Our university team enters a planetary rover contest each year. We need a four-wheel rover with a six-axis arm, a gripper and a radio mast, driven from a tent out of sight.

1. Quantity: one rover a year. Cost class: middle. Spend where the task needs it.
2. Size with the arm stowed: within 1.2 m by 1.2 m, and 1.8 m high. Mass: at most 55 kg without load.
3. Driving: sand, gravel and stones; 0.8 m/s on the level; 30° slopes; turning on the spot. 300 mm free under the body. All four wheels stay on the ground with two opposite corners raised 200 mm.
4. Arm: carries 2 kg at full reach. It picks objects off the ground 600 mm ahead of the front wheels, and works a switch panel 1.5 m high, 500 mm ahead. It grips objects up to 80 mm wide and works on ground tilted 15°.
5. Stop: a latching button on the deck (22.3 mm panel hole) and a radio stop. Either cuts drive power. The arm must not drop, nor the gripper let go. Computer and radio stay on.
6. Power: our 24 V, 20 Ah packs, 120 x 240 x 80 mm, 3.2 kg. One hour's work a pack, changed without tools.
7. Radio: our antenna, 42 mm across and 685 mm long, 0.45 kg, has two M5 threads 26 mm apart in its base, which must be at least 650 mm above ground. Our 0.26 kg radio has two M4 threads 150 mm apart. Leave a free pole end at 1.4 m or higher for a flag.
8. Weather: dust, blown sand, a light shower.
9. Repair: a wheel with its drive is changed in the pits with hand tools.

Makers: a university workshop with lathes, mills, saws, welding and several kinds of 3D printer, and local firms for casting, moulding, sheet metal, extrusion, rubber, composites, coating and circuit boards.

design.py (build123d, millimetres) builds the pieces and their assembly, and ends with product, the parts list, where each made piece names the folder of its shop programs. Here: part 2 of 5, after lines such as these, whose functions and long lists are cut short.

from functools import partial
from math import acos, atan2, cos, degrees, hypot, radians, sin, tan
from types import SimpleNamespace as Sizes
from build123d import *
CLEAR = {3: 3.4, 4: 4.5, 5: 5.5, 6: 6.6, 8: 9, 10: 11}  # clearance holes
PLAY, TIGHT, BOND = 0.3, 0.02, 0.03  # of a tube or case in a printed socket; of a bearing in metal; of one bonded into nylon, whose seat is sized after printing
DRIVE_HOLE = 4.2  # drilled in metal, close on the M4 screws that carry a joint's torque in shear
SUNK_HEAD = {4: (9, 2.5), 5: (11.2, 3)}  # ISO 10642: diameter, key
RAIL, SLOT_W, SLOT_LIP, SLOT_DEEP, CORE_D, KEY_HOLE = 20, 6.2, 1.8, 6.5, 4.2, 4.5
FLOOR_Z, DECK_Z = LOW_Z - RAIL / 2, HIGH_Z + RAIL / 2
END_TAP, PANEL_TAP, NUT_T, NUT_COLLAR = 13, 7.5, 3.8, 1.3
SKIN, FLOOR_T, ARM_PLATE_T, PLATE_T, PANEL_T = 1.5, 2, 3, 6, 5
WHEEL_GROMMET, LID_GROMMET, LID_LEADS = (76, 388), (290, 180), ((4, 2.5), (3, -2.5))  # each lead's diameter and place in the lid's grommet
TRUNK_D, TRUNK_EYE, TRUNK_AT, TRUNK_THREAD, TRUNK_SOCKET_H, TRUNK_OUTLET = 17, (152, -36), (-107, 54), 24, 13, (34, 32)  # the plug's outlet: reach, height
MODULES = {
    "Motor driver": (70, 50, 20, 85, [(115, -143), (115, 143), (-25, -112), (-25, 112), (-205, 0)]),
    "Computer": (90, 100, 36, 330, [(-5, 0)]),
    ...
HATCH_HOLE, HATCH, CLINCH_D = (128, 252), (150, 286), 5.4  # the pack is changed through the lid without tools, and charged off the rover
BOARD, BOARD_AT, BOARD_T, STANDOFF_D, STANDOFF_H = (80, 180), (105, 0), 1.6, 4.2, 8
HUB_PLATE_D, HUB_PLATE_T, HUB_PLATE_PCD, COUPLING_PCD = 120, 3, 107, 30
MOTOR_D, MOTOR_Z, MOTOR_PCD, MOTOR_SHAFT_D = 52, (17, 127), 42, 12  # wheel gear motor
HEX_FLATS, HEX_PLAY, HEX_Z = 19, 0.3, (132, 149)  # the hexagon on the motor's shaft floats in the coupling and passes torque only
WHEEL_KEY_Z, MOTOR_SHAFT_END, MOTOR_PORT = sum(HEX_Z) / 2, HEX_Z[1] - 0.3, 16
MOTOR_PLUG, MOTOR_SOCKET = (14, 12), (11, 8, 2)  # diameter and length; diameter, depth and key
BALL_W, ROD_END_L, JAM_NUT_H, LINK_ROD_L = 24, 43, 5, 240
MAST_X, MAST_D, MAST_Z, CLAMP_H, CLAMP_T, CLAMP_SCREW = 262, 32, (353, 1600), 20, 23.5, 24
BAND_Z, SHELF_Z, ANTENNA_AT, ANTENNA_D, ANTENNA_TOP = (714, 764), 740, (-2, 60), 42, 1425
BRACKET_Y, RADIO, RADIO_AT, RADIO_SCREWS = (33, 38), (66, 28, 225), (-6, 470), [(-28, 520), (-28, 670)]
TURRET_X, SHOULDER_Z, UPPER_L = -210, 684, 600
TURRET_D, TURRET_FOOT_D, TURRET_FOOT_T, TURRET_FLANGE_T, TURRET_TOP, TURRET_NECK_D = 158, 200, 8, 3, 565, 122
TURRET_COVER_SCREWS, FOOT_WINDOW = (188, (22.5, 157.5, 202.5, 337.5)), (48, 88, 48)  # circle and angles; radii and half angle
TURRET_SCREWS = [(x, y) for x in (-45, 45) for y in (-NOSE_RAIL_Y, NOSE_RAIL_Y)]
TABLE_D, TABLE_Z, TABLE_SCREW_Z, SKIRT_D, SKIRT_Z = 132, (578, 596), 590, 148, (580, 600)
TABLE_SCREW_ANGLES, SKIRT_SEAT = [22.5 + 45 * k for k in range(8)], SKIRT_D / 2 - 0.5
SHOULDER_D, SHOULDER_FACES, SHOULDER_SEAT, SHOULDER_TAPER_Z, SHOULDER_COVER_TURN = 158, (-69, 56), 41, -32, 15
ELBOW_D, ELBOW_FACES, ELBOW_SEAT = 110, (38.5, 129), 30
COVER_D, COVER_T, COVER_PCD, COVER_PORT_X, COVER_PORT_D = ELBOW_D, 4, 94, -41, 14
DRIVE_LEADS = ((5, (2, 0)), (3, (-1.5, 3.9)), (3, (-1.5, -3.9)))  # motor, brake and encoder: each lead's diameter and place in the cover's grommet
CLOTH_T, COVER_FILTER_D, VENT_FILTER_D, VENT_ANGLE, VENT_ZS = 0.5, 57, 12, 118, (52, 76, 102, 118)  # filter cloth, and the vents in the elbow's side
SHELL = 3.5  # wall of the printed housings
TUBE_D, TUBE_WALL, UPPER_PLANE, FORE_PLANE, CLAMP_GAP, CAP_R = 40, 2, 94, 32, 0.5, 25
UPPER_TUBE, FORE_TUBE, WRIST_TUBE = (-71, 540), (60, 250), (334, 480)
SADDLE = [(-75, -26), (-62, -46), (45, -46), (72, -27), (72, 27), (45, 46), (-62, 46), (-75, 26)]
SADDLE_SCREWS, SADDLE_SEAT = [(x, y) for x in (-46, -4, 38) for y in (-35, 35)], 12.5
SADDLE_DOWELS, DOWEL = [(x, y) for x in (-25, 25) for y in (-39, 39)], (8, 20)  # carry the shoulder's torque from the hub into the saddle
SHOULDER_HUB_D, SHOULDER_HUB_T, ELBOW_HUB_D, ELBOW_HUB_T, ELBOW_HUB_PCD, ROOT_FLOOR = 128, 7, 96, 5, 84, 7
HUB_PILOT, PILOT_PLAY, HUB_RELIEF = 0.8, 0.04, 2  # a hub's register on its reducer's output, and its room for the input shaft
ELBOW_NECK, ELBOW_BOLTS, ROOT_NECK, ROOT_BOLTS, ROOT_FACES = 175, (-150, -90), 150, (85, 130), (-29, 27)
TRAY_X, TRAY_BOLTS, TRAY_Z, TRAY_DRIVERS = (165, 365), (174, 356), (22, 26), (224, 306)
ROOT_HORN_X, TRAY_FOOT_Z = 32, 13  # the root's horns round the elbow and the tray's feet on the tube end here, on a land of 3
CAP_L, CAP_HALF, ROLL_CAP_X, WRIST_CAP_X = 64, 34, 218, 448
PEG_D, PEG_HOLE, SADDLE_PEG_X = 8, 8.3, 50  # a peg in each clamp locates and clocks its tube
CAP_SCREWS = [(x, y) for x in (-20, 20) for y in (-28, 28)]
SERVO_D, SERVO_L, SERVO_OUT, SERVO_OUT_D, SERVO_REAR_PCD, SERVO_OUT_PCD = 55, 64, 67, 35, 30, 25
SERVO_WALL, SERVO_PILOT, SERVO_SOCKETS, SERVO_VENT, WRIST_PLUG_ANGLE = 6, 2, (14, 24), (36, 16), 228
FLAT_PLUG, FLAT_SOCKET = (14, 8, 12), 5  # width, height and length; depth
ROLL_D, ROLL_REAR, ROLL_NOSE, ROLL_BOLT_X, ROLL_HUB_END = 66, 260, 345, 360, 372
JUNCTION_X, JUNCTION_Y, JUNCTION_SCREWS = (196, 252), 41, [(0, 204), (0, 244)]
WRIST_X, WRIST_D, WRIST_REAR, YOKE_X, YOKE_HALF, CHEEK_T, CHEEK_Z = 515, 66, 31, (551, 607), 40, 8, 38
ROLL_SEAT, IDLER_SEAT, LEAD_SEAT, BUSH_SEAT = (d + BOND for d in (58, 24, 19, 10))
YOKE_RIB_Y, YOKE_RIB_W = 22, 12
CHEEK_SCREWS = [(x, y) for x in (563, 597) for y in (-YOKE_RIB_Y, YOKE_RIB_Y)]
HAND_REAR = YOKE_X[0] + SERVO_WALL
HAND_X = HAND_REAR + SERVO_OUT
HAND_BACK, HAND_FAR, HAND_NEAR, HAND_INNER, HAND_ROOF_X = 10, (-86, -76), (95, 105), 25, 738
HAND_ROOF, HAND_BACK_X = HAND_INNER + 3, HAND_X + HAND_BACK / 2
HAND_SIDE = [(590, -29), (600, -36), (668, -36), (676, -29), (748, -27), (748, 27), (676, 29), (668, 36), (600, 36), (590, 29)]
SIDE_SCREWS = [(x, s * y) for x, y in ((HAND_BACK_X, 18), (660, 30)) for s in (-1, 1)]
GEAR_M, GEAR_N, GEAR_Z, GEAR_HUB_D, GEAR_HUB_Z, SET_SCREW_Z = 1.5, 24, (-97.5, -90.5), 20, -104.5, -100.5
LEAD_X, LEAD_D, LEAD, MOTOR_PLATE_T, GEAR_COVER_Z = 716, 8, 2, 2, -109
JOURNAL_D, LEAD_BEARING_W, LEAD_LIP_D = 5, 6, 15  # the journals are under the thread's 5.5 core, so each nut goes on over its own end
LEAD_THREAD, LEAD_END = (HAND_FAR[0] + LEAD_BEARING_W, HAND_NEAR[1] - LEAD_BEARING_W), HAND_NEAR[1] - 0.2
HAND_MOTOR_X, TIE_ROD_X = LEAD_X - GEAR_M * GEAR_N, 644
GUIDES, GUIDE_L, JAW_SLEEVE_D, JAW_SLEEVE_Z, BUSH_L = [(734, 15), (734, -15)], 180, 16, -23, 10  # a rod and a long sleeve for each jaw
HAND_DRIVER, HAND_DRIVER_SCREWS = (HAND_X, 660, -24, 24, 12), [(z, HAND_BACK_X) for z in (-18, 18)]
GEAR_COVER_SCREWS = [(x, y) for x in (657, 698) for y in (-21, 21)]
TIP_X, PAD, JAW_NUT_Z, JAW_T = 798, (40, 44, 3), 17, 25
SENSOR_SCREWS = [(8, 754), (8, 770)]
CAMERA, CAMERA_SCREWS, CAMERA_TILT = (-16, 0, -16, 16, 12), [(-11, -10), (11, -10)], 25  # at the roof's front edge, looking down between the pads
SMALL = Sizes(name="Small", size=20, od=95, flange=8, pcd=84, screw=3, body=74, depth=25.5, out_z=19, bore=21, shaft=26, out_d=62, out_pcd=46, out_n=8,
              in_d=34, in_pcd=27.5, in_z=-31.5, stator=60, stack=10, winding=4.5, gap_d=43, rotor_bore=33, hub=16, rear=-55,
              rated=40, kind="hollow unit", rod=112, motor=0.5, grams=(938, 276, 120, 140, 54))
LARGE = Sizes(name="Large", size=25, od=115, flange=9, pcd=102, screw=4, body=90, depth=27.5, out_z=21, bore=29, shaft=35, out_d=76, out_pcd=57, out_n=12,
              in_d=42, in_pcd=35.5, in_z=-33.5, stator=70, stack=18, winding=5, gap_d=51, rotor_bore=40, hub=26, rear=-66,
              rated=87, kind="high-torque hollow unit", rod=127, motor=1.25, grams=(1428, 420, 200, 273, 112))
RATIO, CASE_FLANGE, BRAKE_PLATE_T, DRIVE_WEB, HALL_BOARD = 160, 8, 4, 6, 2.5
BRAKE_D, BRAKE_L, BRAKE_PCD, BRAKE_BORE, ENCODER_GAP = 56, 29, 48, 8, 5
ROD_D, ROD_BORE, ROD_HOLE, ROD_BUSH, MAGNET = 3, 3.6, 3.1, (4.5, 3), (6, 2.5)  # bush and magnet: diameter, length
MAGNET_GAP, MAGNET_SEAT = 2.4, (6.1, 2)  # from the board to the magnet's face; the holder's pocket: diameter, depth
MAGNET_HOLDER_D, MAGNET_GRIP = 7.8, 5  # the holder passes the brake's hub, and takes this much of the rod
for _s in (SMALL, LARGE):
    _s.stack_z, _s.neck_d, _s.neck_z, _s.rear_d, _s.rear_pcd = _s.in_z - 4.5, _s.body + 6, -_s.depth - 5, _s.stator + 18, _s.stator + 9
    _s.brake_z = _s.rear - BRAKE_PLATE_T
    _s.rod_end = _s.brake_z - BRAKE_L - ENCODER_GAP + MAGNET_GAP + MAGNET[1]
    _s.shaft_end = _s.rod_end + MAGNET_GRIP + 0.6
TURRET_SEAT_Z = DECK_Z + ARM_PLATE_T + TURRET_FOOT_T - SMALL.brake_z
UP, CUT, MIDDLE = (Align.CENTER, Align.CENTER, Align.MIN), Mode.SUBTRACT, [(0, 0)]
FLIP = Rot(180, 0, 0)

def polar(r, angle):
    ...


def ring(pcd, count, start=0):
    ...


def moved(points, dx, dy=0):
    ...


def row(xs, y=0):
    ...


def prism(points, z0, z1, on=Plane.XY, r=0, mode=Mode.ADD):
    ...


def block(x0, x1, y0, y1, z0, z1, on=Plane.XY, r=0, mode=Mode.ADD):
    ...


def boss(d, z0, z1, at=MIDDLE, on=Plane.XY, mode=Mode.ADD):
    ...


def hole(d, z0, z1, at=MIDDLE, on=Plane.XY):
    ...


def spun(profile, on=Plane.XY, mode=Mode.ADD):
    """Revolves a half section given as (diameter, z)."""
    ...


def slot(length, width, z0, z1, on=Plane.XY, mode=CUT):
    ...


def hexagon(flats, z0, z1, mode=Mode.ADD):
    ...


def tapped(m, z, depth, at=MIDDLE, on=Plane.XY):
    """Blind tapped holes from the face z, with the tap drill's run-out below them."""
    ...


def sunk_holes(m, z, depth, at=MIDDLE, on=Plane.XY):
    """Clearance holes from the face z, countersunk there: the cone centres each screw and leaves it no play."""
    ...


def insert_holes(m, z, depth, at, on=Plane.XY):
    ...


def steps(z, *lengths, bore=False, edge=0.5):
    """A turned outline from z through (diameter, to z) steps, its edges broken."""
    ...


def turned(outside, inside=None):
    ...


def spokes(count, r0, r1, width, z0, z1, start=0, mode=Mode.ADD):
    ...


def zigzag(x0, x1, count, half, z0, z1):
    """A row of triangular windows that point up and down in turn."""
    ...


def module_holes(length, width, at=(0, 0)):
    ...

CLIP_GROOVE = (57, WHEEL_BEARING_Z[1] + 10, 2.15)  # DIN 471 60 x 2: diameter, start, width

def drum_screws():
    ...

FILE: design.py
def make_hub_plate():
    with BuildPart() as plate:
        boss(HUB_PLATE_D, 0, HUB_PLATE_T)
        hole(CLEAR[5], 0, HUB_PLATE_T, drum_screws())
        hole(CLEAR[4], 0, HUB_PLATE_T, ring(COUPLING_PCD, 4, 45))
        hole(9, 0, HUB_PLATE_T)  # clears the head of the shaft's end screw
    return plate.part


# ---------------------------------------------------------------- mast
def make_antenna_clamp():
    with BuildPart() as clamp:
        block(-32, 32, CLAMP_GAP, CLAMP_T, -CLAMP_H / 2, CLAMP_H / 2, Plane.XZ, r=2)
        hole(MAST_D, -CLAMP_H, CLAMP_H, on=Plane.XZ)
        hole(CLEAR[5], 0, CLAMP_T, row((-CLAMP_SCREW, CLAMP_SCREW)))
        hole(9.5, CLAMP_T - 4, CLAMP_T, row((-CLAMP_SCREW, CLAMP_SCREW)))
    return clamp.part


def make_mast_collar():
    with BuildPart() as collar:
        block(-32, 32, -CLAMP_T, CLAMP_T, -CLAMP_H / 2, CLAMP_H / 2, Plane.XZ, r=2)
        hole(MAST_D + 0.1, -CLAMP_H, CLAMP_H, on=Plane.XZ)
        block(0, 32, -CLAMP_H, CLAMP_H, -1, 1, mode=CUT)
        hole(CLEAR[5], -CLAMP_T, CLAMP_T, row((-CLAMP_SCREW, CLAMP_SCREW)))
        hole(9.5, CLAMP_T - 4, CLAMP_T, row((-CLAMP_SCREW, CLAMP_SCREW)))
    return collar.part


def band_screws():
    return [(s * CLAMP_SCREW, z) for s in (-1, 1) for z in BAND_Z]


def antenna_screws():
    return moved(row((-13, 13)), *ANTENNA_AT)


def make_antenna_bracket():
    with BuildPart() as bracket:
        block(RADIO_AT[0] - RADIO[0] / 2, 12, *BRACKET_Y, RADIO_AT[1] + 15, BAND_Z[1] + CLAMP_H / 2 - 36, r=2)
        block(-30, -CLAMP_GAP, 24, BRACKET_Y[1] - 2, BAND_Z[0], BAND_Z[1] + CLAMP_H / 2)
        for z in BAND_Z:
            block(-30, -CLAMP_GAP, -32, 32, z - CLAMP_H / 2, z + CLAMP_H / 2, r=2)
        block(ANTENNA_AT[0] - 24, ANTENNA_AT[0] + 24, BRACKET_Y[0], ANTENNA_AT[1] + 24, SHELF_Z - 10, SHELF_Z, r=6)
        hole(MAST_D, BAND_Z[0] - CLAMP_H, BAND_Z[1] + CLAMP_H)
        insert_holes(5, -CLAMP_GAP, -13, band_screws(), Plane.YZ)
        hole(CLEAR[5], SHELF_Z - 10, SHELF_Z, antenna_screws())
        hole(9, SHELF_Z - 10, SHELF_Z, [ANTENNA_AT])
        hole(CLEAR[4], -BRACKET_Y[1], -BRACKET_Y[0], RADIO_SCREWS, Plane.XZ)
    return bracket.part


# ---------------------------------------------------------------- joint drives
def case_outline(s):
    return (steps(s.rear, (s.rear_d, s.neck_z), (s.neck_d, -CASE_FLANGE), (s.od, 0)),
            steps(s.rear, (s.stator + 0.06, s.stack_z), (s.stator - 3, -s.depth - 1), (s.body, 0), bore=True))


def rear_screws(s):
    return ring(s.rear_pcd, 12, 15)


CASE_TAP, ROTOR_PILOT, BUSH_RUN_OUT, BRAKE_KEY = 9, 3, 0.6, (8, 2, 1.2, 5)  # key: length, width, depth of its seat, middle behind the plate


def make_drive_case(s):
    with BuildPart() as case:
        turned(*case_outline(s))
        hole(s.screw, -CASE_FLANGE, 0, ring(s.pcd, 12))
        tapped(4, s.rear, CASE_TAP, rear_screws(s))
    return case.part


def rotor_outline(s):
    return steps(s.shaft_end, (BRAKE_BORE, s.rear + 1), (12, s.in_z - s.hub), (s.rotor_bore - 0.04, s.stack_z), (s.in_d + 4, s.in_z + ROTOR_PILOT), edge=0.3)


def key_plane(s):
    """On the rotor shaft: x along it at the brake's key, z out through the key."""
    return Plane((0, 0, s.brake_z - BRAKE_KEY[3]), (0, 0, 1), (1, 0, 0))


def make_rotor_shaft(s):
    with BuildPart() as shaft:
        turned(rotor_outline(s))
        hole(s.in_d, s.in_z, s.in_z + ROTOR_PILOT)
        hole(ROD_BORE, s.shaft_end, s.in_z)
        hole(ROD_BUSH[0], s.shaft_end, s.shaft_end + ROD_BUSH[1])
        hole(ROD_BUSH[0] - 0.2, s.shaft_end, s.shaft_end + ROD_BUSH[1] + BUSH_RUN_OUT)
        hole(3.2, s.in_z - s.hub, s.in_z, ring(s.in_pcd, 6))
        slot(*BRAKE_KEY[:2], BRAKE_BORE / 2 - BRAKE_KEY[2], BRAKE_BORE, key_plane(s))
    return shaft.part


def make_brake_plate(s):
    with BuildPart() as plate:
        boss(s.rear_d - 0.4, 0, BRAKE_PLATE_T)
        hole(14, 0, BRAKE_PLATE_T)
        hole(DRIVE_HOLE, 0, BRAKE_PLATE_T, rear_screws(s))
        hole(3, 0, BRAKE_PLATE_T, ring(BRAKE_PCD, 3))
        slot(s.rear_d - 44, 8, 0, BRAKE_PLATE_T, Plane(origin=(-s.rear_d / 2, 0, 0)))  # for the motor's leads
    return plate.part


def make_encoder_board():
    with BuildPart() as board:
        boss(BRAKE_D, 0, BOARD_T)
        hole(3.2, 0, BOARD_T, ring(BRAKE_PCD, 3))
    return board.part


MAGNET_HOLDER, MAGNET_LEAD_IN = steps(-MAGNET_SEAT[1], (MAGNET_HOLDER_D, MAGNET_GRIP), edge=0.2), 0.3


def make_magnet_holder():  # centres the magnet on the end of the encoder rod
    (d, depth), lead_in = MAGNET_SEAT, MAGNET_LEAD_IN
    with BuildPart() as holder:
        turned(MAGNET_HOLDER, [(d + 2 * lead_in, -depth), (d, lead_in - depth), (d, 0), (ROD_HOLE, 0), (ROD_HOLE, MAGNET_GRIP - lead_in), (ROD_HOLE + 2 * lead_in, MAGNET_GRIP)])
    return holder.part


def register(s, face):
    """The inner outline of a hub that lies on a reducer's output at the height face."""
    d, mouth, relief = s.out_d + PILOT_PLAY, face - HUB_PILOT, s.shaft + 5
    return [(d + 0.6, mouth), (d, mouth + 0.3), (d, face), (relief, face), (relief, face + HUB_RELIEF)]


def cut_register(s, face, thickness, turn=0):
    inside = register(s, face)
    spun([(0, inside[0][1]), *inside, (0, inside[-1][1])], mode=CUT)
    hole(ROD_HOLE, face, face + thickness)
    hole(CLEAR[4], face, face + thickness, ring(s.out_pcd, s.out_n, turn))


def hub_outline(s, d, thickness):
    return steps(s.out_z - HUB_PILOT, (s.out_d + 8, s.out_z), (d, s.out_z + thickness), edge=0.3)


SHOULDER_HUB, ELBOW_HUB, SHOULDER_HUB_TURN = hub_outline(LARGE, SHOULDER_HUB_D, SHOULDER_HUB_T), hub_outline(SMALL, ELBOW_HUB_D, ELBOW_HUB_T), 15


def make_shoulder_hub():
    faces = LARGE.out_z, LARGE.out_z + SHOULDER_HUB_T
    with BuildPart() as hub:
        turned(SHOULDER_HUB)
        cut_register(LARGE, LARGE.out_z, SHOULDER_HUB_T, SHOULDER_HUB_TURN)
        hole(5, *faces, SADDLE_SCREWS)
        hole(DOWEL[0] - TIGHT, *faces, SADDLE_DOWELS)
    return hub.part


def elbow_hub_screws():
    return ring(ELBOW_HUB_PCD, 8, 22.5)


def make_elbow_hub():
    with BuildPart() as hub:
        turned(ELBOW_HUB)
        cut_register(SMALL, SMALL.out_z, ELBOW_HUB_T)
        hole(5, SMALL.out_z, SMALL.out_z + ELBOW_HUB_T, elbow_hub_screws())
    return hub.part


def drive_room(s, seat):
    """Cuts the bore for a joint drive and the holes of the web that holds it."""
    spun([(0, 30), (s.od + 2, 30), (s.od + 2, -CASE_FLANGE - 0.5), (s.neck_d + 0.4, -CASE_FLANGE - 0.5), (s.neck_d + 0.4, s.neck_z - 1),
          (s.rear_d + PLAY, s.neck_z - 2), (s.rear_d + PLAY, s.brake_z), (BRAKE_D + 3, s.brake_z), (BRAKE_D + 3, s.brake_z - DRIVE_WEB), (0, s.brake_z - DRIVE_WEB)], seat, CUT)
    hole(CLEAR[4], s.brake_z, s.brake_z - DRIVE_WEB, rear_screws(s), seat)
    block(-s.rear_d / 2 + 0.5, -20, -4, 4, s.brake_z - DRIVE_WEB, s.brake_z, seat, mode=CUT)


def drive_core(s, seat, front):
    """The tube round a joint drive, from the web to the height front."""
    spun([(0, s.brake_z - DRIVE_WEB), (s.rear_d + 2 * SHELL, s.brake_z - DRIVE_WEB), (s.rear_d + 2 * SHELL, s.neck_z - 8), (s.neck_d + 2 * SHELL, s.neck_z - 3),
          (s.neck_d + 2 * SHELL, -CASE_FLANGE - 4.5), (s.od + 9, -CASE_FLANGE - 4.5), (s.od + 9, front), (0, front)], seat)


# ---------------------------------------------------------------- arm
def turret_cover_screws():
    return [polar(TURRET_COVER_SCREWS[0] / 2, angle) for angle in TURRET_COVER_SCREWS[1]]


def make_turret_foot():  # carries the arm's moment from the drive's case to the nose rails
    r0, r1, half = FOOT_WINDOW
    with BuildPart() as foot:
        boss(TURRET_FOOT_D, 0, TURRET_FOOT_T)
        with BuildSketch() as windows:
            Circle(r1)
            Circle(r0, mode=CUT)
            for s in (-1, 1):
                Polygon((0, 0), polar(s * 2 * r1, half), polar(s * 2 * r1, 180 - half), align=None, mode=CUT)
            fillet(windows.vertices(), 8)
        extrude(amount=TURRET_FOOT_T, mode=CUT)
        hole(BRAKE_D + 3, 0, TURRET_FOOT_T)
        slot(SMALL.rear_d / 2, 8, 0, TURRET_FOOT_T, Plane(origin=(-SMALL.rear_d / 4, 0, 0)))  # for the motor's leads
        hole(DRIVE_HOLE, 0, TURRET_FOOT_T, rear_screws(SMALL))
        hole(CLEAR[5], 0, TURRET_FOOT_T, TURRET_SCREWS)
        hole(4, 0, TURRET_FOOT_T, turret_cover_screws())
    return foot.part


def make_turret_housing():
    foot, inner, neck_top, mouth = DECK_Z + ARM_PLATE_T + TURRET_FOOT_T, TURRET_D - 2 * SHELL, TABLE_Z[0] - 2, SMALL.od + 2
    top, neck = foot + TURRET_FLANGE_T, TURRET_NECK_D - 2 * SHELL
    with BuildPart() as turret:
        spun([(inner, foot), (TURRET_FOOT_D, foot), (TURRET_FOOT_D, top - 1), (TURRET_FOOT_D - 2, top), (TURRET_D, top), (TURRET_D, TURRET_TOP - 4), (TURRET_D - 8, TURRET_TOP),
              (TURRET_NECK_D, TURRET_TOP), (TURRET_NECK_D, neck_top), (mouth, neck_top), (mouth, neck_top - SHELL), (neck, neck_top - SHELL), (neck, TURRET_TOP - 4),
              (inner - 6, TURRET_TOP - 4), (inner, TURRET_TOP - 7)])
        for k in range(8):
            gusset = Plane(Rot(0, 0, 45 * k) * Plane.XZ.location)
            prism([(inner / 2 + 1, top - 1), (TURRET_FOOT_D / 2 - 3, top - 1), (TURRET_D / 2 + 3, top + 26), (TURRET_D / 2 + 3, TURRET_TOP - 6), (inner / 2 + 1, TURRET_TOP - 4.5)], -5, 5, gusset)
        hole(10, foot, top, TURRET_SCREWS)  # their heads bear on the metal foot
        hole(CLEAR[4], foot, top, turret_cover_screws())
    return turret.part


TABLE_FLOOR, TABLE_WINDOWS, TABLE_FACE, TABLE_HUB_D = 7, (18, 94), TURRET_SEAT_Z + SMALL.out_z, SMALL.out_d + 8
TURNTABLE = (steps(TABLE_FACE - HUB_PILOT, (TABLE_HUB_D, TABLE_Z[0]), (TABLE_D, TABLE_Z[1])),
             steps(TABLE_FACE, (ROD_HOLE, TABLE_FACE + TABLE_FLOOR), (SMALL.out_pcd + 10, TABLE_Z[0] + TABLE_FLOOR), (TABLE_D - 16, TABLE_Z[1]), bore=True)[4:])


def radial(angle, z):
    """z outward from the upright axis."""
    return Plane((0, 0, z), (0, 0, 1), (*polar(1, angle), 0))


def make_turntable():
    with BuildPart() as table:
        turned(TURNTABLE[0])
        spun([(0, TABLE_FACE + TABLE_FLOOR), *TURNTABLE[1], (0, TABLE_Z[1])], mode=CUT)
        cut_register(SMALL, TABLE_FACE, TABLE_FLOOR)
        hole(TABLE_WINDOWS[0], *TABLE_Z, ring(TABLE_WINDOWS[1], 8, 22.5))
        for angle in TABLE_SCREW_ANGLES:
            hole(5, TABLE_D / 2 - 9, TABLE_D, on=radial(angle, TABLE_SCREW_Z))
    return table.part


def shoulder_drum(inset):
    (back, front), d = SHOULDER_FACES, SHOULDER_D - 2 * inset
    return [(0, back), (COVER_D - 2 * inset, back), (d, SHOULDER_TAPER_Z + inset / 2), (d, front - 4 - inset), (d - 8, front - inset), (0, front - inset)]


def pedestal(inset):
    """The foot under the shoulder's drum: a cone, cut to the drum's length and width."""
    y0, y1 = SKIRT_Z[1] - SHOULDER_Z, -22 - inset
    with BuildPart() as foot:
        if inset:
            spun([(0, y0 - 5), (TABLE_D - 12, y0 - 5), (TABLE_D - 12, y0), (SKIRT_D - 2 * inset, y0 + 3), (SKIRT_D + 16 - 2 * inset, y1), (0, y1)], Plane.ZX)
        else:
            spun([(0, y0), (SKIRT_D, y0), (SKIRT_D + 16, y1), (0, y1)], Plane.ZX)
        block(-75 + inset, 75 - inset, y0 - 5, y1, SHOULDER_FACES[0] + inset, SHOULDER_FACES[1] - inset, mode=Mode.INTERSECT)
        if inset:
            spun(shoulder_drum(0), mode=CUT)
    return foot.part


def cover_screws(turn=0):
    return ring(COVER_PCD, 4, 45 + turn)


def cover_bosses(z0, z1, reach, turn=0, mode=Mode.ADD):
    boss(11, z0, z1, cover_screws(turn), mode=mode)
    spokes(4, COVER_PCD / 2, reach, 11, z0, z1, 45 + turn, mode)


def shoulder_room():
    with BuildPart() as room:
        spun(shoulder_drum(SHELL))
        cover_bosses(SHOULDER_FACES[0], SHOULDER_FACES[0] + 14, SHOULDER_D / 2, SHOULDER_COVER_TURN, CUT)
    return room.part


def make_shoulder_housing():
    (back, front), seat, inner = SHOULDER_FACES, Plane.XY.offset(SHOULDER_SEAT), SHOULDER_D - 2 * SHELL
    foot, hollow, room, to_turret = pedestal(0), pedestal(SHELL), shoulder_room(), (Pos(0, 0, SHOULDER_Z) * Rot(90, 0, 0)).inverse()
    with BuildPart() as shoulder:
        spun(shoulder_drum(0))
        add(foot)
        boss(SKIRT_D, SKIRT_Z[0] - SHOULDER_Z, SKIRT_Z[1] - SHOULDER_Z, on=Plane.ZX)
        add([hollow, room], mode=CUT)
        drive_core(LARGE, seat, front - SHOULDER_SEAT - 1)
        spokes(6, LARGE.rear_d / 2 + 1, inner / 2 + 1, 3, SHOULDER_TAPER_Z + 2, front - 3.5, start=30)
        drive_room(LARGE, seat)
        insert_holes(4, back, 10, cover_screws(SHOULDER_COVER_TURN))
        hole(TABLE_D + PLAY, SKIRT_Z[0] - SHOULDER_Z, TABLE_Z[1] - SHOULDER_Z, on=Plane.ZX)
        for angle in TABLE_SCREW_ANGLES:
            out = Plane(to_turret * radial(angle, TABLE_SCREW_Z).location)
            sunk_holes(5, SKIRT_SEAT, TABLE_D / 2 - 2 - SKIRT_SEAT, on=out)
            hole(SUNK_HEAD[5][0], SKIRT_SEAT, SKIRT_D / 2 + 1, on=out)
    return shoulder.part


def make_cover():
    with BuildPart() as cover:
        boss(COVER_D, 0, COVER_T)
        fillet(cover.edges().sort_by(Axis.Z)[-1], COVER_T - 1)
        spun([(0, COVER_T), (62, COVER_T), (58, COVER_T + 2), (0, COVER_T + 2)])
        hole(BRAKE_D + 2, 0, 2)  # room for the encoder's plug
        for k in range(6):
            prism([polar(9, 60 * k), polar(26, 60 * k - 20), polar(26, 60 * k + 20)], 0, COVER_T + 2, r=1.5, mode=CUT)  # vents for the brake and the motor
        hole(CLEAR[4], 0, COVER_T, cover_screws())
        hole(COVER_PORT_D, 0, COVER_T, [(COVER_PORT_X, 0)])  # cables
    return cover.part


def peg(x):
    boss(PEG_D, -TUBE_D / 2 - 1, -TUBE_D / 2 + 3, [(x, 0)])


SADDLE_FACE = SHOULDER_SEAT + LARGE.out_z + SHOULDER_HUB_T - UPPER_PLANE


def make_saddle():
    with BuildPart() as saddle:
        prism(SADDLE, SADDLE_FACE, -CLAMP_GAP, r=6)
        hole(TUBE_D, UPPER_TUBE[0], 80, on=Plane.YZ)
        peg(SADDLE_PEG_X)
        hole(8, SADDLE_FACE, 0, ring(LARGE.out_pcd, LARGE.out_n, SHOULDER_HUB_TURN))
        hole(CLEAR[5], SADDLE_FACE, 0, SADDLE_SCREWS)
        hole(DOWEL[0] - TIGHT, SADDLE_FACE, 0, SADDLE_DOWELS)
    return saddle.part


def half_pipe(x0, x1, side):
    """Half a clamp's round back, above or below its split."""
    with BuildPart() as pipe:
        boss(2 * CAP_R, x0, x1, on=Plane.YZ)
        block(x0, x1, -CAP_R, CAP_R, *sorted((side * CLAMP_GAP, -side * CAP_R)), mode=CUT)
    return pipe.part


def make_shoulder_cap():
    back = half_pipe(SADDLE[0][0], SADDLE[3][0], 1)
    with BuildPart() as cap:
        prism(SADDLE, CLAMP_GAP, SADDLE_SEAT, r=6)
        add(back)
        hole(TUBE_D, UPPER_TUBE[0], 80, on=Plane.YZ)
        zigzag(-64, 66, 10, 8, 12, CAP_R)
        hole(CLEAR[5], 0, CAP_R, SADDLE_SCREWS)
    return cap.part


def make_clamp_cap():
    half = CAP_L / 2 - 0.5
    back = half_pipe(-half, half, 1)
    with BuildPart() as cap:
        block(-half, half, -CAP_HALF, CAP_HALF, CLAMP_GAP, CLAMP_GAP + 8, r=5)
        add(back)
        hole(TUBE_D, -half, half, on=Plane.YZ)
        zigzag(-29, 29, 4, 8, 12, CAP_R)
        hole(CLEAR[4], 0, CAP_R, CAP_SCREWS)
    return cap.part


def neck_pockets(neck_x, neck_half, z0, z1, tube_z):
    """The room between a neck's flanks and the sleeve round its tube, in two bays a side."""
    s, r, middle = (1 if neck_x > 0 else -1), ELBOW_D / 2, abs(neck_x) / 2 + 24
    flank = lambda x: r - 1 - (r - 1 - neck_half) * (x - 9) / (abs(neck_x) - 9) - 4.5
    with BuildPart() as pockets:
        for x0, x1 in ((r + 4, middle - 2), (middle + 2, abs(neck_x) - 14)):
            for side in (-1, 1):
                prism([(s * x0, side * 9), (s * x0, side * flank(x0)), (s * x1, side * flank(x1)), (s * x1, side * 9)], z0, z1, r=1.5)
        hole(TUBE_D + PLAY + 2 * SHELL, 0, neck_x, [(0, tube_z)], Plane.YZ)
    return pockets.part


def teardrop(neck_x, neck_half, z0, z1, pocket_z, tube_z):
    """The neck that leads from the elbow's drum to a tube, with pockets in its hidden face."""
    s, r, pockets = (1 if neck_x > 0 else -1), ELBOW_D / 2, neck_pockets(neck_x, neck_half, *pocket_z, tube_z)
    with BuildPart() as neck:
        prism([(neck_x, -neck_half), (neck_x, neck_half), (s * 9, r - 1), (s * 9, 1 - r)], z0, z1)
        fillet([e for e in neck.edges() if e.length > 120], 9)
        add(pockets, mode=CUT)
    return neck.part


def make_elbow_housing():
    (front, back), inner = ELBOW_FACES, ELBOW_D - 2 * SHELL
    seat = Plane(Pos(0, 0, ELBOW_SEAT) * FLIP)
    web, z0, z1 = ELBOW_SEAT - SMALL.brake_z, UPPER_PLANE - 30, UPPER_PLANE + 30
    neck, tube = teardrop(-ELBOW_NECK, 31, z0, z1, (z0, z1 - 5), UPPER_PLANE), Plane(origin=(0, 0, UPPER_PLANE), x_dir=(0, 1, 0), z_dir=(1, 0, 0))
    with BuildPart() as elbow:
        boss(ELBOW_D, front, back)
        add(neck)
        hole(inner, web + DRIVE_WEB, back)
        spun([(SMALL.neck_d + 2 * SHELL, front), (inner, front), (inner, web), (SMALL.neck_d + 2 * SHELL, web)], mode=CUT)
        spokes(8, SMALL.neck_d / 2 + 1, inner / 2 + 1, 3, front, web)
        cover_bosses(web + DRIVE_WEB, back, inner / 2 + 1)
        drive_room(SMALL, seat)
        insert_holes(4, back, -10, cover_screws())
        hole(TUBE_D + PLAY, -ELBOW_NECK, UPPER_TUBE[1] - UPPER_L, on=tube)
        hole(CLEAR[5], z0, z1, row(ELBOW_BOLTS))
        insert_holes(5, z0, 6, row(ELBOW_BOLTS))
        for z in VENT_ZS:
            hole(6, inner / 2 - 2, ELBOW_D, on=radial(VENT_ANGLE, z))  # vents
    return elbow.part


ROOT_FACE = ELBOW_SEAT - SMALL.out_z - ELBOW_HUB_T - FORE_PLANE


def make_forearm_root():
    (z0, z1), back, rim = ROOT_FACES, ROOT_FACE - ROOT_FLOOR, ELBOW_FACES[0] - FORE_PLANE - 2
    neck = teardrop(ROOT_NECK, 28, z0, z1, (z0 + 5, z1), 0)
    with BuildPart() as root:
        spun([(0, back), (ELBOW_D - 8, back), (ELBOW_D, z0), (ELBOW_D, rim), (0, rim)])
        add(neck)
        hole(ELBOW_D + 3, rim, z1)
        block(0, ROOT_HORN_X, -ELBOW_D / 2, ELBOW_D / 2, rim, z1, mode=CUT)
        hole(ELBOW_D - 2 * SHELL - 2, ROOT_FACE, z1)
        hole(SMALL.out_pcd + 14, back, ROOT_FACE)
        sunk_holes(5, back, ROOT_FLOOR, elbow_hub_screws())
        hole(TUBE_D + PLAY, FORE_TUBE[0], ROOT_NECK, on=Plane.YZ)
        hole(CLEAR[5], z0, z1, row(ROOT_BOLTS))
        insert_holes(5, z1, -6, row(ROOT_BOLTS))
    return root.part


def make_driver_tray():
    length, width = MODULES["Motor driver"][:2]
    with BuildPart() as tray:
        block(*TRAY_X, -30, 30, *TRAY_Z, r=6)
        for x in TRAY_BOLTS:
            block(x - 8, x + 8, -18, 18, TRAY_FOOT_Z, TRAY_Z[0], r=2)
        block(TRAY_X[0], TRAY_BOLTS[0] + 8, -30, -22, -24, TRAY_Z[0])  # an eye holds the trunk's end
        block(TRUNK_EYE[0], TRAY_X[0], -30, -24, -24, -12)
        boss(TRUNK_D + 8, -24, -12, [TRUNK_EYE])
        hole(TRUNK_D, -24, -12, [TRUNK_EYE])
        block(TRUNK_EYE[0] - TRUNK_D, TRUNK_EYE[0], TRUNK_EYE[1] - 6, TRUNK_EYE[1] + 6, -24, -12, mode=CUT)
        hole(TUBE_D, *TRAY_X, on=Plane.YZ)
        hole(CLEAR[5], 0, TRAY_Z[1], row(TRAY_BOLTS))
        hole(CLEAR[4], *TRAY_Z, [p for x in TRAY_DRIVERS for p in module_holes(length, width, (x, 0))])
    return tray.part


def clamp_base(x):
    """The half of a tube clamp that belongs to a housing."""
    x0, x1 = x - CAP_L / 2, x + CAP_L / 2
    back = half_pipe(x0, x1, -1)
    with BuildPart() as base:
        block(x0, x1, -CAP_HALF, CAP_HALF, -CLAMP_GAP - 11, -CLAMP_GAP, r=5)
        add(back)
        hole(TUBE_D, x0, x1, on=Plane.YZ)
        peg(x)
        insert_holes(4, -CLAMP_GAP, -9, moved(CAP_SCREWS, x))
    return base.part


def servo_rear_screws():
    return ring(SERVO_REAR_PCD, 8, 22.5)


def servo_out_screws():
    return ring(SERVO_OUT_PCD, 6)


# On each servo: z along it from its rear face, x out through its sockets
ROLL_SERVO, TOOL_SERVO = (Plane((x, 0, 0), (0, -1, 0), (1, 0, 0)) for x in (ROLL_REAR, HAND_REAR))
WRIST_SERVO = Plane((WRIST_X, 0, WRIST_REAR), (*polar(1, WRIST_PLUG_ANGLE), 0), (0, 0, -1))


def servo_seat(wall, depth, vents, on):
    """Cuts the bore for a servo actuator, the holes of its rear screws, the window for its plugs, and vents at the given angles."""
    hole(SERVO_D + 2 * PLAY, 0, depth, on=on)
    sunk_holes(4, -SERVO_WALL, SERVO_WALL, servo_rear_screws(), on)
    if wall > SERVO_WALL:
        hole(SUNK_HEAD[4][0] + 0.4, -wall, -SERVO_WALL, servo_rear_screws(), on)
    block(SERVO_SOCKETS[0] - 6, SERVO_SOCKETS[1] + 6, -10, 10, 20, SERVO_D, Plane(on.location * radial(0, 0).location), r=2, mode=CUT)
    for angle in vents:
        slot(*SERVO_VENT, 20, SERVO_D / 2 + 6, Plane(on.location * radial(angle, SERVO_VENT[0] / 2 + 8).location))


def servo_register(thickness, on):
    """Adds the ring that centres a link on a servo's output, and cuts the holes of its screws."""
    spun([(SERVO_OUT_D + 0.2, SERVO_OUT), (SERVO_OUT_D + 0.2, SERVO_OUT - SERVO_PILOT + 0.4), (SERVO_OUT_D + 1, SERVO_OUT - SERVO_PILOT), (SERVO_OUT_D + 9, SERVO_OUT - SERVO_PILOT),
          (SERVO_OUT_D + 9, SERVO_OUT)], on)
    sunk_holes(4, SERVO_OUT + thickness, -thickness, servo_out_screws(), on)


def make_roll_housing():
    base, start = clamp_base(ROLL_CAP_X), FORE_TUBE[1]
    with BuildPart() as housing:
        add(base)
        spun([(0, start), (ROLL_D - 6, start), (ROLL_D, start + 3), (ROLL_D, ROLL_NOSE - 2), (ROLL_D - 3, ROLL_NOSE), (0, ROLL_NOSE)], Plane.YZ)
        servo_seat(ROLL_REAR - start, ROLL_NOSE - ROLL_REAR, (90, 180), ROLL_SERVO)
        hole(ROLL_SEAT, ROLL_NOSE - 7, ROLL_NOSE, on=Plane.YZ)  # 45 x 58 x 7 bearing
        zigzag(ROLL_REAR + 1, ROLL_REAR + 49, 3, 8, 20, ROLL_D)
        block(JUNCTION_X[0], ROLL_REAR, -JUNCTION_Y, -CAP_HALF - 1, -17, 17, r=2)
        block(start + 3, ROLL_REAR, -JUNCTION_Y, -26, -17, 17)
        hole(2.2, -JUNCTION_Y, -CAP_HALF, JUNCTION_SCREWS, Plane.ZX)
    return housing.part


ROLL_FACE = ROLL_REAR + SERVO_OUT

ROLL_HUB = (steps(ROLL_FACE - SERVO_PILOT, (45, ROLL_NOSE), (49, ROLL_HUB_END)),
            steps(ROLL_FACE - SERVO_PILOT, (SERVO_OUT_D + PILOT_PLAY, ROLL_FACE), (17, WRIST_TUBE[0]), (TUBE_D + 0.2, ROLL_HUB_END), bore=True))


def make_roll_hub():
    with BuildPart() as hub:
        turned(*ROLL_HUB)
        hole(CLEAR[4], ROLL_FACE, WRIST_TUBE[0], servo_out_screws())
        hole(DRIVE_HOLE, 0, 30, [(ROLL_BOLT_X, 0)], Plane.ZX)
        hole(4, -30, 0, [(ROLL_BOLT_X, 0)], Plane.ZX)
    return hub.part


WRIST_FACE = WRIST_REAR - SERVO_OUT
IDLER_SPIGOT = 12
IDLER_PIN = steps(WRIST_REAR + 0.5, (IDLER_SPIGOT, CHEEK_Z - 1), (17.5, CHEEK_Z), (15, CHEEK_Z + 5), edge=0.3)  # carries a 6802 bearing


def make_idler_pin():
    with BuildPart() as pin:
        turned(IDLER_PIN)
    return pin.part


def make_wrist_housing():
    base, at = clamp_base(WRIST_CAP_X), [(WRIST_X, 0)]
    with BuildPart() as housing:
        add(base)
        block(-24, 24, -24, 24, WRIST_TUBE[1], WRIST_X - 10, Plane.YZ, r=8)
        boss(WRIST_D, WRIST_REAR - SERVO_L, CHEEK_Z - 1, at)
        hole(IDLER_SPIGOT + BOND, WRIST_REAR, CHEEK_Z, at)
        servo_seat(SERVO_WALL, SERVO_L, (WRIST_PLUG_ANGLE - 90, WRIST_PLUG_ANGLE), WRIST_SERVO)
    return housing.part


def cheek(z0, z1):
    boss(WRIST_D + 2, z0, z1, [(WRIST_X, 0)])
    prism([(WRIST_X - 4, -WRIST_D / 2), (YOKE_X[0], -YOKE_HALF), (YOKE_X[1], -YOKE_HALF), (YOKE_X[1], YOKE_HALF), (YOKE_X[0], YOKE_HALF), (WRIST_X - 4, WRIST_D / 2)], z0, z1, r=4)


def make_yoke():
    rib = YOKE_RIB_Y + YOKE_RIB_W / 2
    with BuildPart() as yoke:
        cheek(WRIST_FACE - CHEEK_T, WRIST_FACE)
        boss(SERVO_D + 8, *YOKE_X, on=Plane.YZ)
        block(YOKE_X[0], HAND_REAR, -rib, rib, WRIST_FACE, CHEEK_Z)
        for s in (-1, 1):
            block(*YOKE_X, s * (rib - YOKE_RIB_W), s * rib, WRIST_FACE, CHEEK_Z)
        servo_seat(SERVO_WALL, SERVO_L, (180,), TOOL_SERVO)
        servo_register(CHEEK_T, WRIST_SERVO)
        insert_holes(4, CHEEK_Z, -10, CHEEK_SCREWS)
    return yoke.part


def make_cheek():
    with BuildPart() as plate:
        cheek(CHEEK_Z, CHEEK_Z + CHEEK_T)
        hole(IDLER_SEAT, CHEEK_Z, CHEEK_Z + 5, [(WRIST_X, 0)])  # 6802 bearing
        hole(20, CHEEK_Z, CHEEK_Z + 6, [(WRIST_X, 0)])
        hole(CLEAR[4], CHEEK_Z, CHEEK_Z + CHEEK_T, CHEEK_SCREWS)
    return plate.part


# ---------------------------------------------------------------- gripper
CAMERA_SEAT = Pos(HAND_ROOF_X, -HAND_ROOF, 0) * Rot(0, 0, CAMERA_TILT) * FLIP


def make_hand_frame():
    far, near, roof, (run, rise) = HAND_FAR, HAND_NEAR[0], HAND_ROOF, polar(2 - CAMERA[0], CAMERA_TILT)
    with BuildPart() as frame:
        prism(HAND_SIDE, *far, r=3)
        block(HAND_X, HAND_ROOF_X, -roof, roof, far[1], near)
        boss(10, near - 14, near, SIDE_SCREWS[2:])
        prism([(HAND_ROOF_X, -roof), (HAND_ROOF_X - run, -roof - rise), (HAND_ROOF_X - run - rise, -roof)], *CAMERA[2:4])
        block(HAND_X + HAND_BACK, HAND_ROOF_X, -HAND_INNER, HAND_INNER, far[1], near, mode=CUT)
        for z0, z1 in ((far[1], -24), (24, near - 14)):
            block(HAND_X + SHELL, HAND_X + HAND_BACK, -HAND_INNER, HAND_INNER, z0, z1, mode=CUT)
        block(HAND_SIDE[0][0] + 6, HAND_X - 4, -26, 26, far[0] + SHELL, far[1], r=4, mode=CUT)
        servo_register(HAND_BACK, TOOL_SERVO)
        hole(LEAD_SEAT, far[0], LEAD_THREAD[0], [(LEAD_X, 0)])  # 635 bearing
        hole(LEAD_LIP_D, *far, [(LEAD_X, 0)])
        hole(29, *far, [(HAND_MOTOR_X, 0)])
        hole(LEAD_D + 0.2, *far, GUIDES + [(TIE_ROD_X, 0)])
        insert_holes(3, *(far[0], far[1] - far[0]), GEAR_COVER_SCREWS)
        insert_holes(4, near, -10, SIDE_SCREWS)
        hole(2.2, -roof, -roof + 9, HAND_DRIVER_SCREWS, Plane.ZX)
        hole(2.2, -6.5, 0, CAMERA_SCREWS, Plane(CAMERA_SEAT * Plane.ZX.location))
        for z in (-48, 56):
            slot(70, 26, -roof, roof, Plane((684, 0, z), (1, 0, 0), (0, 1, 0)))
    return frame.part


def make_hand_side():
    with BuildPart() as side:
        prism(HAND_SIDE, *HAND_NEAR, r=3)
        chamfer(side.faces().sort_by(Axis.Z)[-1].edges(), 1.5)
        for x0, x1, half in ((HAND_SIDE[0][0] + 6, HAND_X - 4, 26), (TIE_ROD_X + 12, LEAD_X - 15, 21)):
            block(x0, x1, -half, half, HAND_NEAR[0], HAND_NEAR[1] - SHELL, r=4, mode=CUT)
        hole(LEAD_SEAT, LEAD_THREAD[1], HAND_NEAR[1], [(LEAD_X, 0)])  # 635 bearing
        hole(LEAD_LIP_D, *HAND_NEAR, [(LEAD_X, 0)])
        boss(JAW_SLEEVE_D, -HAND_FAR[1], HAND_NEAR[0], GUIDES)  # hold the rods and stop the near jaw
        hole(LEAD_D + 0.2, -HAND_FAR[1], HAND_FAR[0] + GUIDE_L + 0.5, GUIDES)
        hole(LEAD_D + 0.2, *HAND_NEAR, [(TIE_ROD_X, 0)])
        hole(CLEAR[4], *HAND_NEAR, SIDE_SCREWS)
        hole(8, HAND_NEAR[0] + 5, HAND_NEAR[1], SIDE_SCREWS)
    return side.part


def hand_motor_screws():
    return moved(ring(HAND_MOTOR_PCD, HAND_MOTOR_N, 45), HAND_MOTOR_X)


def make_motor_plate():
    with BuildPart() as plate:
        block(TIE_ROD_X - 12, GUIDES[0][0] + 8, -27, 27, 0, MOTOR_PLATE_T, r=4)
        hole(16.2, 0, MOTOR_PLATE_T, [(HAND_MOTOR_X, 0)])
        hole(LEAD_LIP_D, 0, MOTOR_PLATE_T, [(LEAD_X, 0)])
        hole(3.2, 0, MOTOR_PLATE_T, hand_motor_screws())
        hole(CLEAR[3], 0, MOTOR_PLATE_T, GEAR_COVER_SCREWS)
        hole(CLEAR[4], 0, MOTOR_PLATE_T, [(TIE_ROD_X, 0)])
    return plate.part


def make_gear_cover():
    top = HAND_FAR[0] - MOTOR_PLATE_T
    with BuildPart() as cover:
        block(TIE_ROD_X + 6, LEAD_X + 24, -27, 27, GEAR_COVER_Z, top, r=5)
        hole(GEAR_M * (GEAR_N + 2) + 3, GEAR_COVER_Z + 3, top, row((LEAD_X, HAND_MOTOR_X)))
        hole(CLEAR[3], GEAR_COVER_Z, top, GEAR_COVER_SCREWS)
    return cover.part


def gear_section():
    """Involute teeth of 20 degrees, thinned for printing."""
    pitch_r, pressure = GEAR_M * GEAR_N / 2, radians(20)
    base_r, root_r, tip_r = pitch_r * cos(pressure), pitch_r - 1.25 * GEAR_M, pitch_r + GEAR_M
    involute = lambda r: degrees(tan(acos(base_r / r)) - acos(base_r / r))
    half = 90 / GEAR_N - degrees(0.1 / pitch_r) + involute(pitch_r)
    radii = [base_r + (tip_r - base_r) * k / 4 for k in range(5)]
    with BuildSketch(Plane.XY.offset(GEAR_Z[0])) as teeth:
        with BuildLine():
            for k in range(GEAR_N):
                a = 360 * k / GEAR_N
                flanks = [[polar(r, a + s * (half - involute(r))) for r in radii] for s in (-1, 1)]
                for flank in flanks:
                    Spline(*flank)
                Line(flanks[0][-1], flanks[1][-1])
                Polyline(flanks[1][0], polar(root_r, a + half), polar(root_r, a + 360 / GEAR_N - half), polar(base_r, a + 360 / GEAR_N - half))
        make_face()
    return teeth.sketch


def make_gear(bore):
    with BuildPart() as gear:
        extrude(gear_section(), amount=GEAR_Z[1] - GEAR_Z[0], dir=(0, 0, 1))
        boss(GEAR_HUB_D, GEAR_HUB_Z, GEAR_Z[0])
        if bore == JOURNAL_D:
            boss(9, GEAR_Z[1], HAND_FAR[0])  # bears on the 635's inner ring
        hole(bore + 0.2, GEAR_HUB_Z, HAND_FAR[0])
        hole(3.2, 0, GEAR_HUB_D / 2, [(0, SET_SCREW_Z)], Plane.YZ)
        insert_holes(3, GEAR_HUB_D / 2, -4.5, [(0, SET_SCREW_Z)], Plane.YZ)
    return gear.part


def jaw_nut_screws():
    return [(LEAD_X, -8), (LEAD_X, 8)]


def make_jaw():
    pad_x, pad_t, root, (own, other) = TIP_X - PAD[0], PAD[2], LEAD_X + 12, GUIDES
    with BuildPart() as jaw:
        block(LEAD_X - 14, own[0], -23, 23, 1, JAW_NUT_Z, r=4)
        prism([(root, 1), (pad_x - 12, 1), (pad_x - 2, pad_t), (TIP_X, pad_t), (TIP_X, 12), (748, JAW_T), (root, JAW_T)], -23, 23, Plane.XZ)
        boss(JAW_SLEEVE_D - 0.4, JAW_SLEEVE_Z, JAW_T, [own])
        hole(BUSH_SEAT, JAW_SLEEVE_Z, JAW_T, [own])
        slot(36, JAW_SLEEVE_D + 1.5, 0, JAW_T, Plane((other[0], other[1] - 9, 0), (0, 1, 0), (0, 0, 1)))  # lets the other jaw's sleeve pass
        hole(10.4, 0, JAW_T, [(LEAD_X, 0)])
        hole(2.2, JAW_NUT_Z - 9, JAW_NUT_Z, jaw_nut_screws())
        hole(2.2, 14, 23, SENSOR_SCREWS, Plane.ZX)
    return jaw.part


def make_pad():
    with BuildPart() as pad:
        block(TIP_X - PAD[0], TIP_X, -PAD[1] / 2, PAD[1] / 2, 0, PAD[2], r=3)
    return pad.part


# ---------------------------------------------------------------- bought parts
CAP_HEAD = {3: (5.5, 2.5), 4: (7, 3), 5: (8.5, 4), 6: (10, 5), 8: (13, 6), 10: (16, 8)}  # diameter, key
BUTTON_HEAD = {3: (5.7, 1.65, 2), 4: (7.6, 2.2, 2.5), 5: (9.5, 2.75, 3), 8: (14, 4.4, 5)}  # diameter, height, key
LOCK_NUT = {4: (7, 3.2, 5), 5: (8, 4.7, 6.2), 6: (10, 5.2, 7), 8: (13, 6.8, 9.2), 10: (16, 8.4, 11.4)}  # flats, hexagon, height


def make_cap_screw(m, length):
    d, key = CAP_HEAD[m]
    with BuildPart() as screw:
        boss(m, -length, 0)
        boss(d, 0, m)
        hexagon(key, 0.45 * m, m, CUT)
    return screw.part


def make_button_screw(m, length):
    d, high, key = BUTTON_HEAD[m]
    with BuildPart() as screw:
        spun([(0, -length), (m, -length), (m, 0), (d, 0), (d, 0.15 * high), (0.9 * d, 0.4 * high), (0.5 * d, high), (0, high)])
        hexagon(key, 0.35 * high, high, CUT)
    return screw.part


def make_sunk_screw(m, length):
    d, key = SUNK_HEAD[m]
    with BuildPart() as screw:
        spun([(0, -length), (m, -length), (m, (m - d) / 2), (d, 0), (0, 0)])
        hexagon(key, -0.44 * m, 0, CUT)
    return screw.part


def make_tapping_screw():
    with BuildPart() as screw:
        spun([(0, -9.5), (0.6, -9.5), (2.9, -7.2), (2.9, 0), (5.5, 0), (5.5, 1.1), (3, 2.3), (0, 2.3)])
    return screw.part


def make_lock_nut(m):
    flats, high, total = LOCK_NUT[m]
    with BuildPart() as nut:
        hexagon(flats, 0, high)
        boss(0.94 * flats, high, total)
        hole(m, 0, total)
    return nut.part


def make_thin_nut():
    with BuildPart() as nut:
        hexagon(16, 0, JAM_NUT_H)
        hole(10, 0, JAM_NUT_H)
    return nut.part


def make_ring(d, bore, z0, z1):
    with BuildPart() as part:
        boss(d, z0, z1)
        if bore:
            hole(bore, z0, z1)
    return part.part


def make_bearing_ring(d, bore, width):
    with BuildPart() as race:
        turned(steps(0, (d, width), edge=0.3), steps(0, (bore, width), bore=True, edge=0.3))
    return race.part


def make_slot_nut():
    with BuildPart() as nut:
        prism([(-5.4, 0), (5.4, 0), (5.4, -1.3), (3.1, -NUT_T), (-3.1, -NUT_T), (-5.4, -1.3)], -6, 6, Plane.YZ)
        block(-6, 6, -2.95, 2.95, 0, NUT_COLLAR)
        with Locations((4.3, 0, SLOT_LIP - SLOT_DEEP + 1.2)):
            Sphere(1.2)  # sprung against the slot's floor, it keeps the nut where it is set
        hole(5, -SLOT_DEEP, NUT_COLLAR)
    return nut.part


def make_dowel():
    with BuildPart() as pin:
        turned(steps(0, DOWEL, edge=0.8))
    return pin.part


def make_key(length, width):
    with BuildPart() as key:
        slot(length, width, 0, width, mode=Mode.ADD)
    return key.part


def make_circlip():
    with BuildPart() as clip:
        boss(68, 0, 2, [(0, -0.7)])
        hole(CLIP_GROOVE[0], 0, 2)
        block(-3.15, 3.15, 0, 40, 0, 2, mode=CUT)
    return clip.part


def make_seal():
    with BuildPart() as seal:
        spun([(80, 0), (80, 8), (77, 8), (77, 2), (69, 2), (67, 7), (65, 6), (65, 5), (67, 0)])
    return seal.part


def make_grommet(d, bore, panel):
    with BuildPart() as grommet:
        spun([(bore, -2), (d + 4, -2), (d + 4, 0), (d, 0), (d, panel), (d + 4, panel), (d + 4, panel + 2), (bore, panel + 2)])
    return grommet.part


def make_lid_grommet():
    blank = make_grommet(16, 0, SKIN)
    with BuildPart() as grommet:
        add(blank)
        for d, y in LID_LEADS:
            hole(d, -2, SKIN + 2, [(0, y)])
    return grommet.part


def make_cover_grommet():  # its flange lies outside, so the encoder's lead has room behind it
    neck, flange = COVER_PORT_D + TIGHT, COVER_PORT_D + 4
    with BuildPart() as grommet:
        spun([(0, -COVER_T), (neck, -COVER_T), (neck, 0), (flange, 0), (flange, 2), (0, 2)])
        for d, at in DRIVE_LEADS:
            hole(d, -COVER_T, 2, [at])
    return grommet.part


def make_vent_filter():  # lies against the inside of the elbow's wall
    wall = ELBOW_D - 2 * SHELL
    with BuildPart() as cloth:
        boss(wall, -VENT_FILTER_D, VENT_FILTER_D)
        hole(wall - 2 * CLOTH_T, -VENT_FILTER_D, VENT_FILTER_D)
        boss(VENT_FILTER_D, wall / 2 - 5, wall / 2 + 1, on=Plane.ZX, mode=Mode.INTERSECT)
    return cloth.part


def make_clinch_nut():
    with BuildPart() as nut:
        spun([(4, -0.9), (CLINCH_D, -0.9), (CLINCH_D, 0), (7.9, 0), (7.9, 2), (4, 2)])
    return nut.part


def make_thumb_screw():
    with BuildPart() as screw:
        turned(steps(-8, (4, 0), (16, 3.5), edge=0.4))
    return screw.part


def make_trunk_socket():
    with BuildPart() as socket:
        turned(steps(-TRUNK_SOCKET_H, (TRUNK_THREAD, 0), (29, 2.5), (TRUNK_THREAD, TRUNK_SOCKET_H), edge=0.3))
    return socket.part


def make_trunk_plug():
    reach, high = TRUNK_OUTLET
    with BuildPart() as plug:
        turned(steps(3, (29, 18), (26, high + 13), edge=1))
        boss(23, 0, reach, [(high, 0)], Plane.ZX)
        hole(TRUNK_THREAD, 0, TRUNK_SOCKET_H)
    return plug.part


def motor_socket(on):
    """Cuts a round socket with its keyway into the face on."""
    d, deep, key = MOTOR_SOCKET
    hole(d, -deep, 0, on=on)
    block(0, d / 2 + 1, -key / 2, key / 2, -deep, 0, on, mode=CUT)


def make_motor_plug():
    (d, length), (nose, deep, key) = MOTOR_PLUG, MOTOR_SOCKET
    with BuildPart() as plug:
        turned(steps(1 - deep, (nose + TIGHT, 0), (d, length)))
        block(0, nose / 2 + 0.8, 0.1 - key / 2, key / 2 - 0.1, 2 - deep, 0)
    return plug.part


WHEEL_SOCKET = Plane(Pos(0, 0, MOTOR_Z[0]) * FLIP)


def make_wheel_motor():
    z0, z1 = MOTOR_Z
    with BuildPart() as motor:
        spun([(0, z0), (MOTOR_D - 4, z0), (MOTOR_D - 4, z0 + 20), (MOTOR_D - 1, z0 + 20), (MOTOR_D - 1, z0 + 56), (MOTOR_D, z0 + 56), (MOTOR_D, z1), (32, z1), (32, z1 + 3), (0, z1 + 3)])
        hole(15.2, z1 - 12, z1 + 3)
        hole(5, z1 - 8, z1, ring(MOTOR_PCD, 4, 45))
        motor_socket(WHEEL_SOCKET)
    return motor.part


WHEEL_KEY = Plane((0, 0, WHEEL_KEY_Z), (0, 0, 1), (1, 0, 0))


def make_wheel_motor_shaft():
    with BuildPart() as shaft:
        turned(steps(MOTOR_Z[1] - 11.8, (15, HEX_Z[0]), (MOTOR_SHAFT_D, MOTOR_SHAFT_END)))
        slot(14, 4, MOTOR_SHAFT_D / 2 - 2.5, MOTOR_SHAFT_D, WHEEL_KEY)
        hole(4, MOTOR_SHAFT_END - 10, MOTOR_SHAFT_END)
    return shaft.part


def make_rod_end():
    with BuildPart() as eye:
        boss(28, -4.5, 4.5, on=Plane.XZ)
        spun([(0, -ROD_END_L), (15, -ROD_END_L), (15, -20), (9, -12), (0, -12)])
        hexagon(17, -ROD_END_L, -ROD_END_L + 6.5)
        hole(10, -ROD_END_L, -ROD_END_L + 20)
        Sphere(9.53, mode=CUT)
    return eye.part


def make_rod_end_ball():
    with BuildPart() as ball:
        Sphere(9.5)
        boss(11, -BALL_W / 2, BALL_W / 2)
        hole(8, -BALL_W / 2, BALL_W / 2)
    return ball.part


def make_reducer_housing(s):
    with BuildPart() as case:
        spun([(s.shaft + 0.9, -s.depth), (s.body - 1.6, -s.depth), (s.body, 0.8 - s.depth), (s.body, 0), (s.od, 0), (s.od, s.flange), (s.body, s.flange), (s.body, s.out_z - 1),
              (s.out_d + 0.9, s.out_z - 1), (s.out_d + 0.9, 2), (s.shaft + 0.9, 2)])
        hole(s.screw + 0.5, 0, s.flange, ring(s.pcd, 12))
    return case.part


def make_reducer_output(s):
    with BuildPart() as disc:
        turned(steps(2.3, (s.out_d, s.out_z), edge=0.2), steps(2.3, (s.shaft + 0.9, s.out_z), bore=True))
        hole(4, s.out_z - 6, s.out_z, ring(s.out_pcd, s.out_n))
    return disc.part


def make_reducer_input(s):
    with BuildPart() as shaft:
        spun([(s.bore, s.in_z), (s.in_d, s.in_z), (s.in_d, -s.depth - 0.4), (s.shaft, -s.depth - 0.4), (s.shaft, s.out_z + 1), (s.bore, s.out_z + 1)])
        hole(3, s.in_z, s.in_z + 4.5, ring(s.in_pcd, 6))
    return shaft.part


def make_stator(s):
    top, low, coil = s.stack_z, s.stack_z - s.stack, s.stator - 5
    with BuildPart() as stator:
        spun([(s.gap_d + 1, top + s.winding), (coil, top + s.winding), (coil, top), (s.stator, top), (s.stator, low), (coil, low), (coil, low - s.winding - HALL_BOARD),
              (s.gap_d + 1, low - s.winding - HALL_BOARD), (s.gap_d + 1, low), (s.gap_d, low), (s.gap_d, top), (s.gap_d + 1, top)])
    return stator.part


def make_brake_body():
    with BuildPart() as brake:
        boss(BRAKE_D, 5.05, BRAKE_L)
        boss(5.5, 0, 5.05, ring(BRAKE_PCD, 3))
        hole(15, 0, BRAKE_L)
        hole(3.2, 0, BRAKE_L, ring(BRAKE_PCD, 3))
    return brake.part


def make_brake_disc():
    with BuildPart() as disc:
        boss(40, 0.05, 5)
        boss(14, 0.05, 10)
        hole(BRAKE_BORE, 0, 10)
        block(0, BRAKE_BORE / 2 + 1, -1, 1, 0, 10, mode=CUT)
    return disc.part


def servo_sockets():
    return [Plane((SERVO_D / 2, 0, z), (0, 1, 0), (1, 0, 0)) for z in SERVO_SOCKETS]


def make_servo_case():
    with BuildPart() as case:
        turned(steps(0, (SERVO_D, SERVO_L), edge=1))
        hole(SERVO_OUT_D + 0.4, SERVO_L - 8, SERVO_L)
        hole(4, 0, 8, servo_rear_screws())
        for face in servo_sockets():
            prism(plug_section(FLAT_PLUG), -FLAT_SOCKET, 0, face, mode=CUT)
    return case.part


def make_servo_output():
    with BuildPart() as output:
        turned(steps(SERVO_L - 7.8, (SERVO_OUT_D, SERVO_OUT)))
        hole(4, SERVO_OUT - 9, SERVO_OUT, servo_out_screws())
    return output.part


HAND_MOTOR_D = 28  # gearbox diameter
HAND_MOTOR_MOTOR = 27.7  # motor diameter
HAND_MOTOR_GEAR = 27  # gearbox length, longer with each stage
HAND_MOTOR_CAN = 38  # motor length behind it
HAND_MOTOR_SHAFT = 6  # shaft diameter
HAND_MOTOR_FLAT = 5.5  # shaft thickness at the flat
HAND_MOTOR_CUT = 12  # length of the flat
HAND_MOTOR_E = 16  # shaft length from the front face
HAND_MOTOR_BOSS = 16  # centring boss diameter
HAND_MOTOR_BH = 2  # centring boss height
HAND_MOTOR_PCD = 22  # bolt circle
HAND_MOTOR_N = 4  # tapped holes
HAND_MOTOR_MS = 3  # thread of the holes
HAND_MOTOR_DEEP = 5  # depth of the holes


def make_hand_motor_gearbox():
    with BuildPart() as box:
        with Locations((0, 0, -HAND_MOTOR_GEAR / 2)):
            Cylinder(HAND_MOTOR_D / 2, HAND_MOTOR_GEAR)
        chamfer(box.edges(), 0.4)
        with BuildSketch(Plane.XY.offset(-HAND_MOTOR_DEEP - 1), Plane.XY.offset(2 - HAND_MOTOR_GEAR)):
            Circle(HAND_MOTOR_D / 2)
            Circle(HAND_MOTOR_D / 2 - 0.4, mode=Mode.SUBTRACT)
        extrude(amount=0.5, mode=Mode.SUBTRACT)  # joints of front cover, ring gear and motor flange
        with Locations((0, 0, HAND_MOTOR_BH / 2)):
            Cylinder(HAND_MOTOR_BOSS / 2, HAND_MOTOR_BH)
        with PolarLocations(HAND_MOTOR_PCD / 2, HAND_MOTOR_N, 45):
            Cylinder(HAND_MOTOR_MS / 2, 2 * HAND_MOTOR_DEEP, mode=Mode.SUBTRACT)
        Cylinder(HAND_MOTOR_SHAFT / 2 + 0.1, 2 * HAND_MOTOR_DEEP, mode=Mode.SUBTRACT)
    return box.part
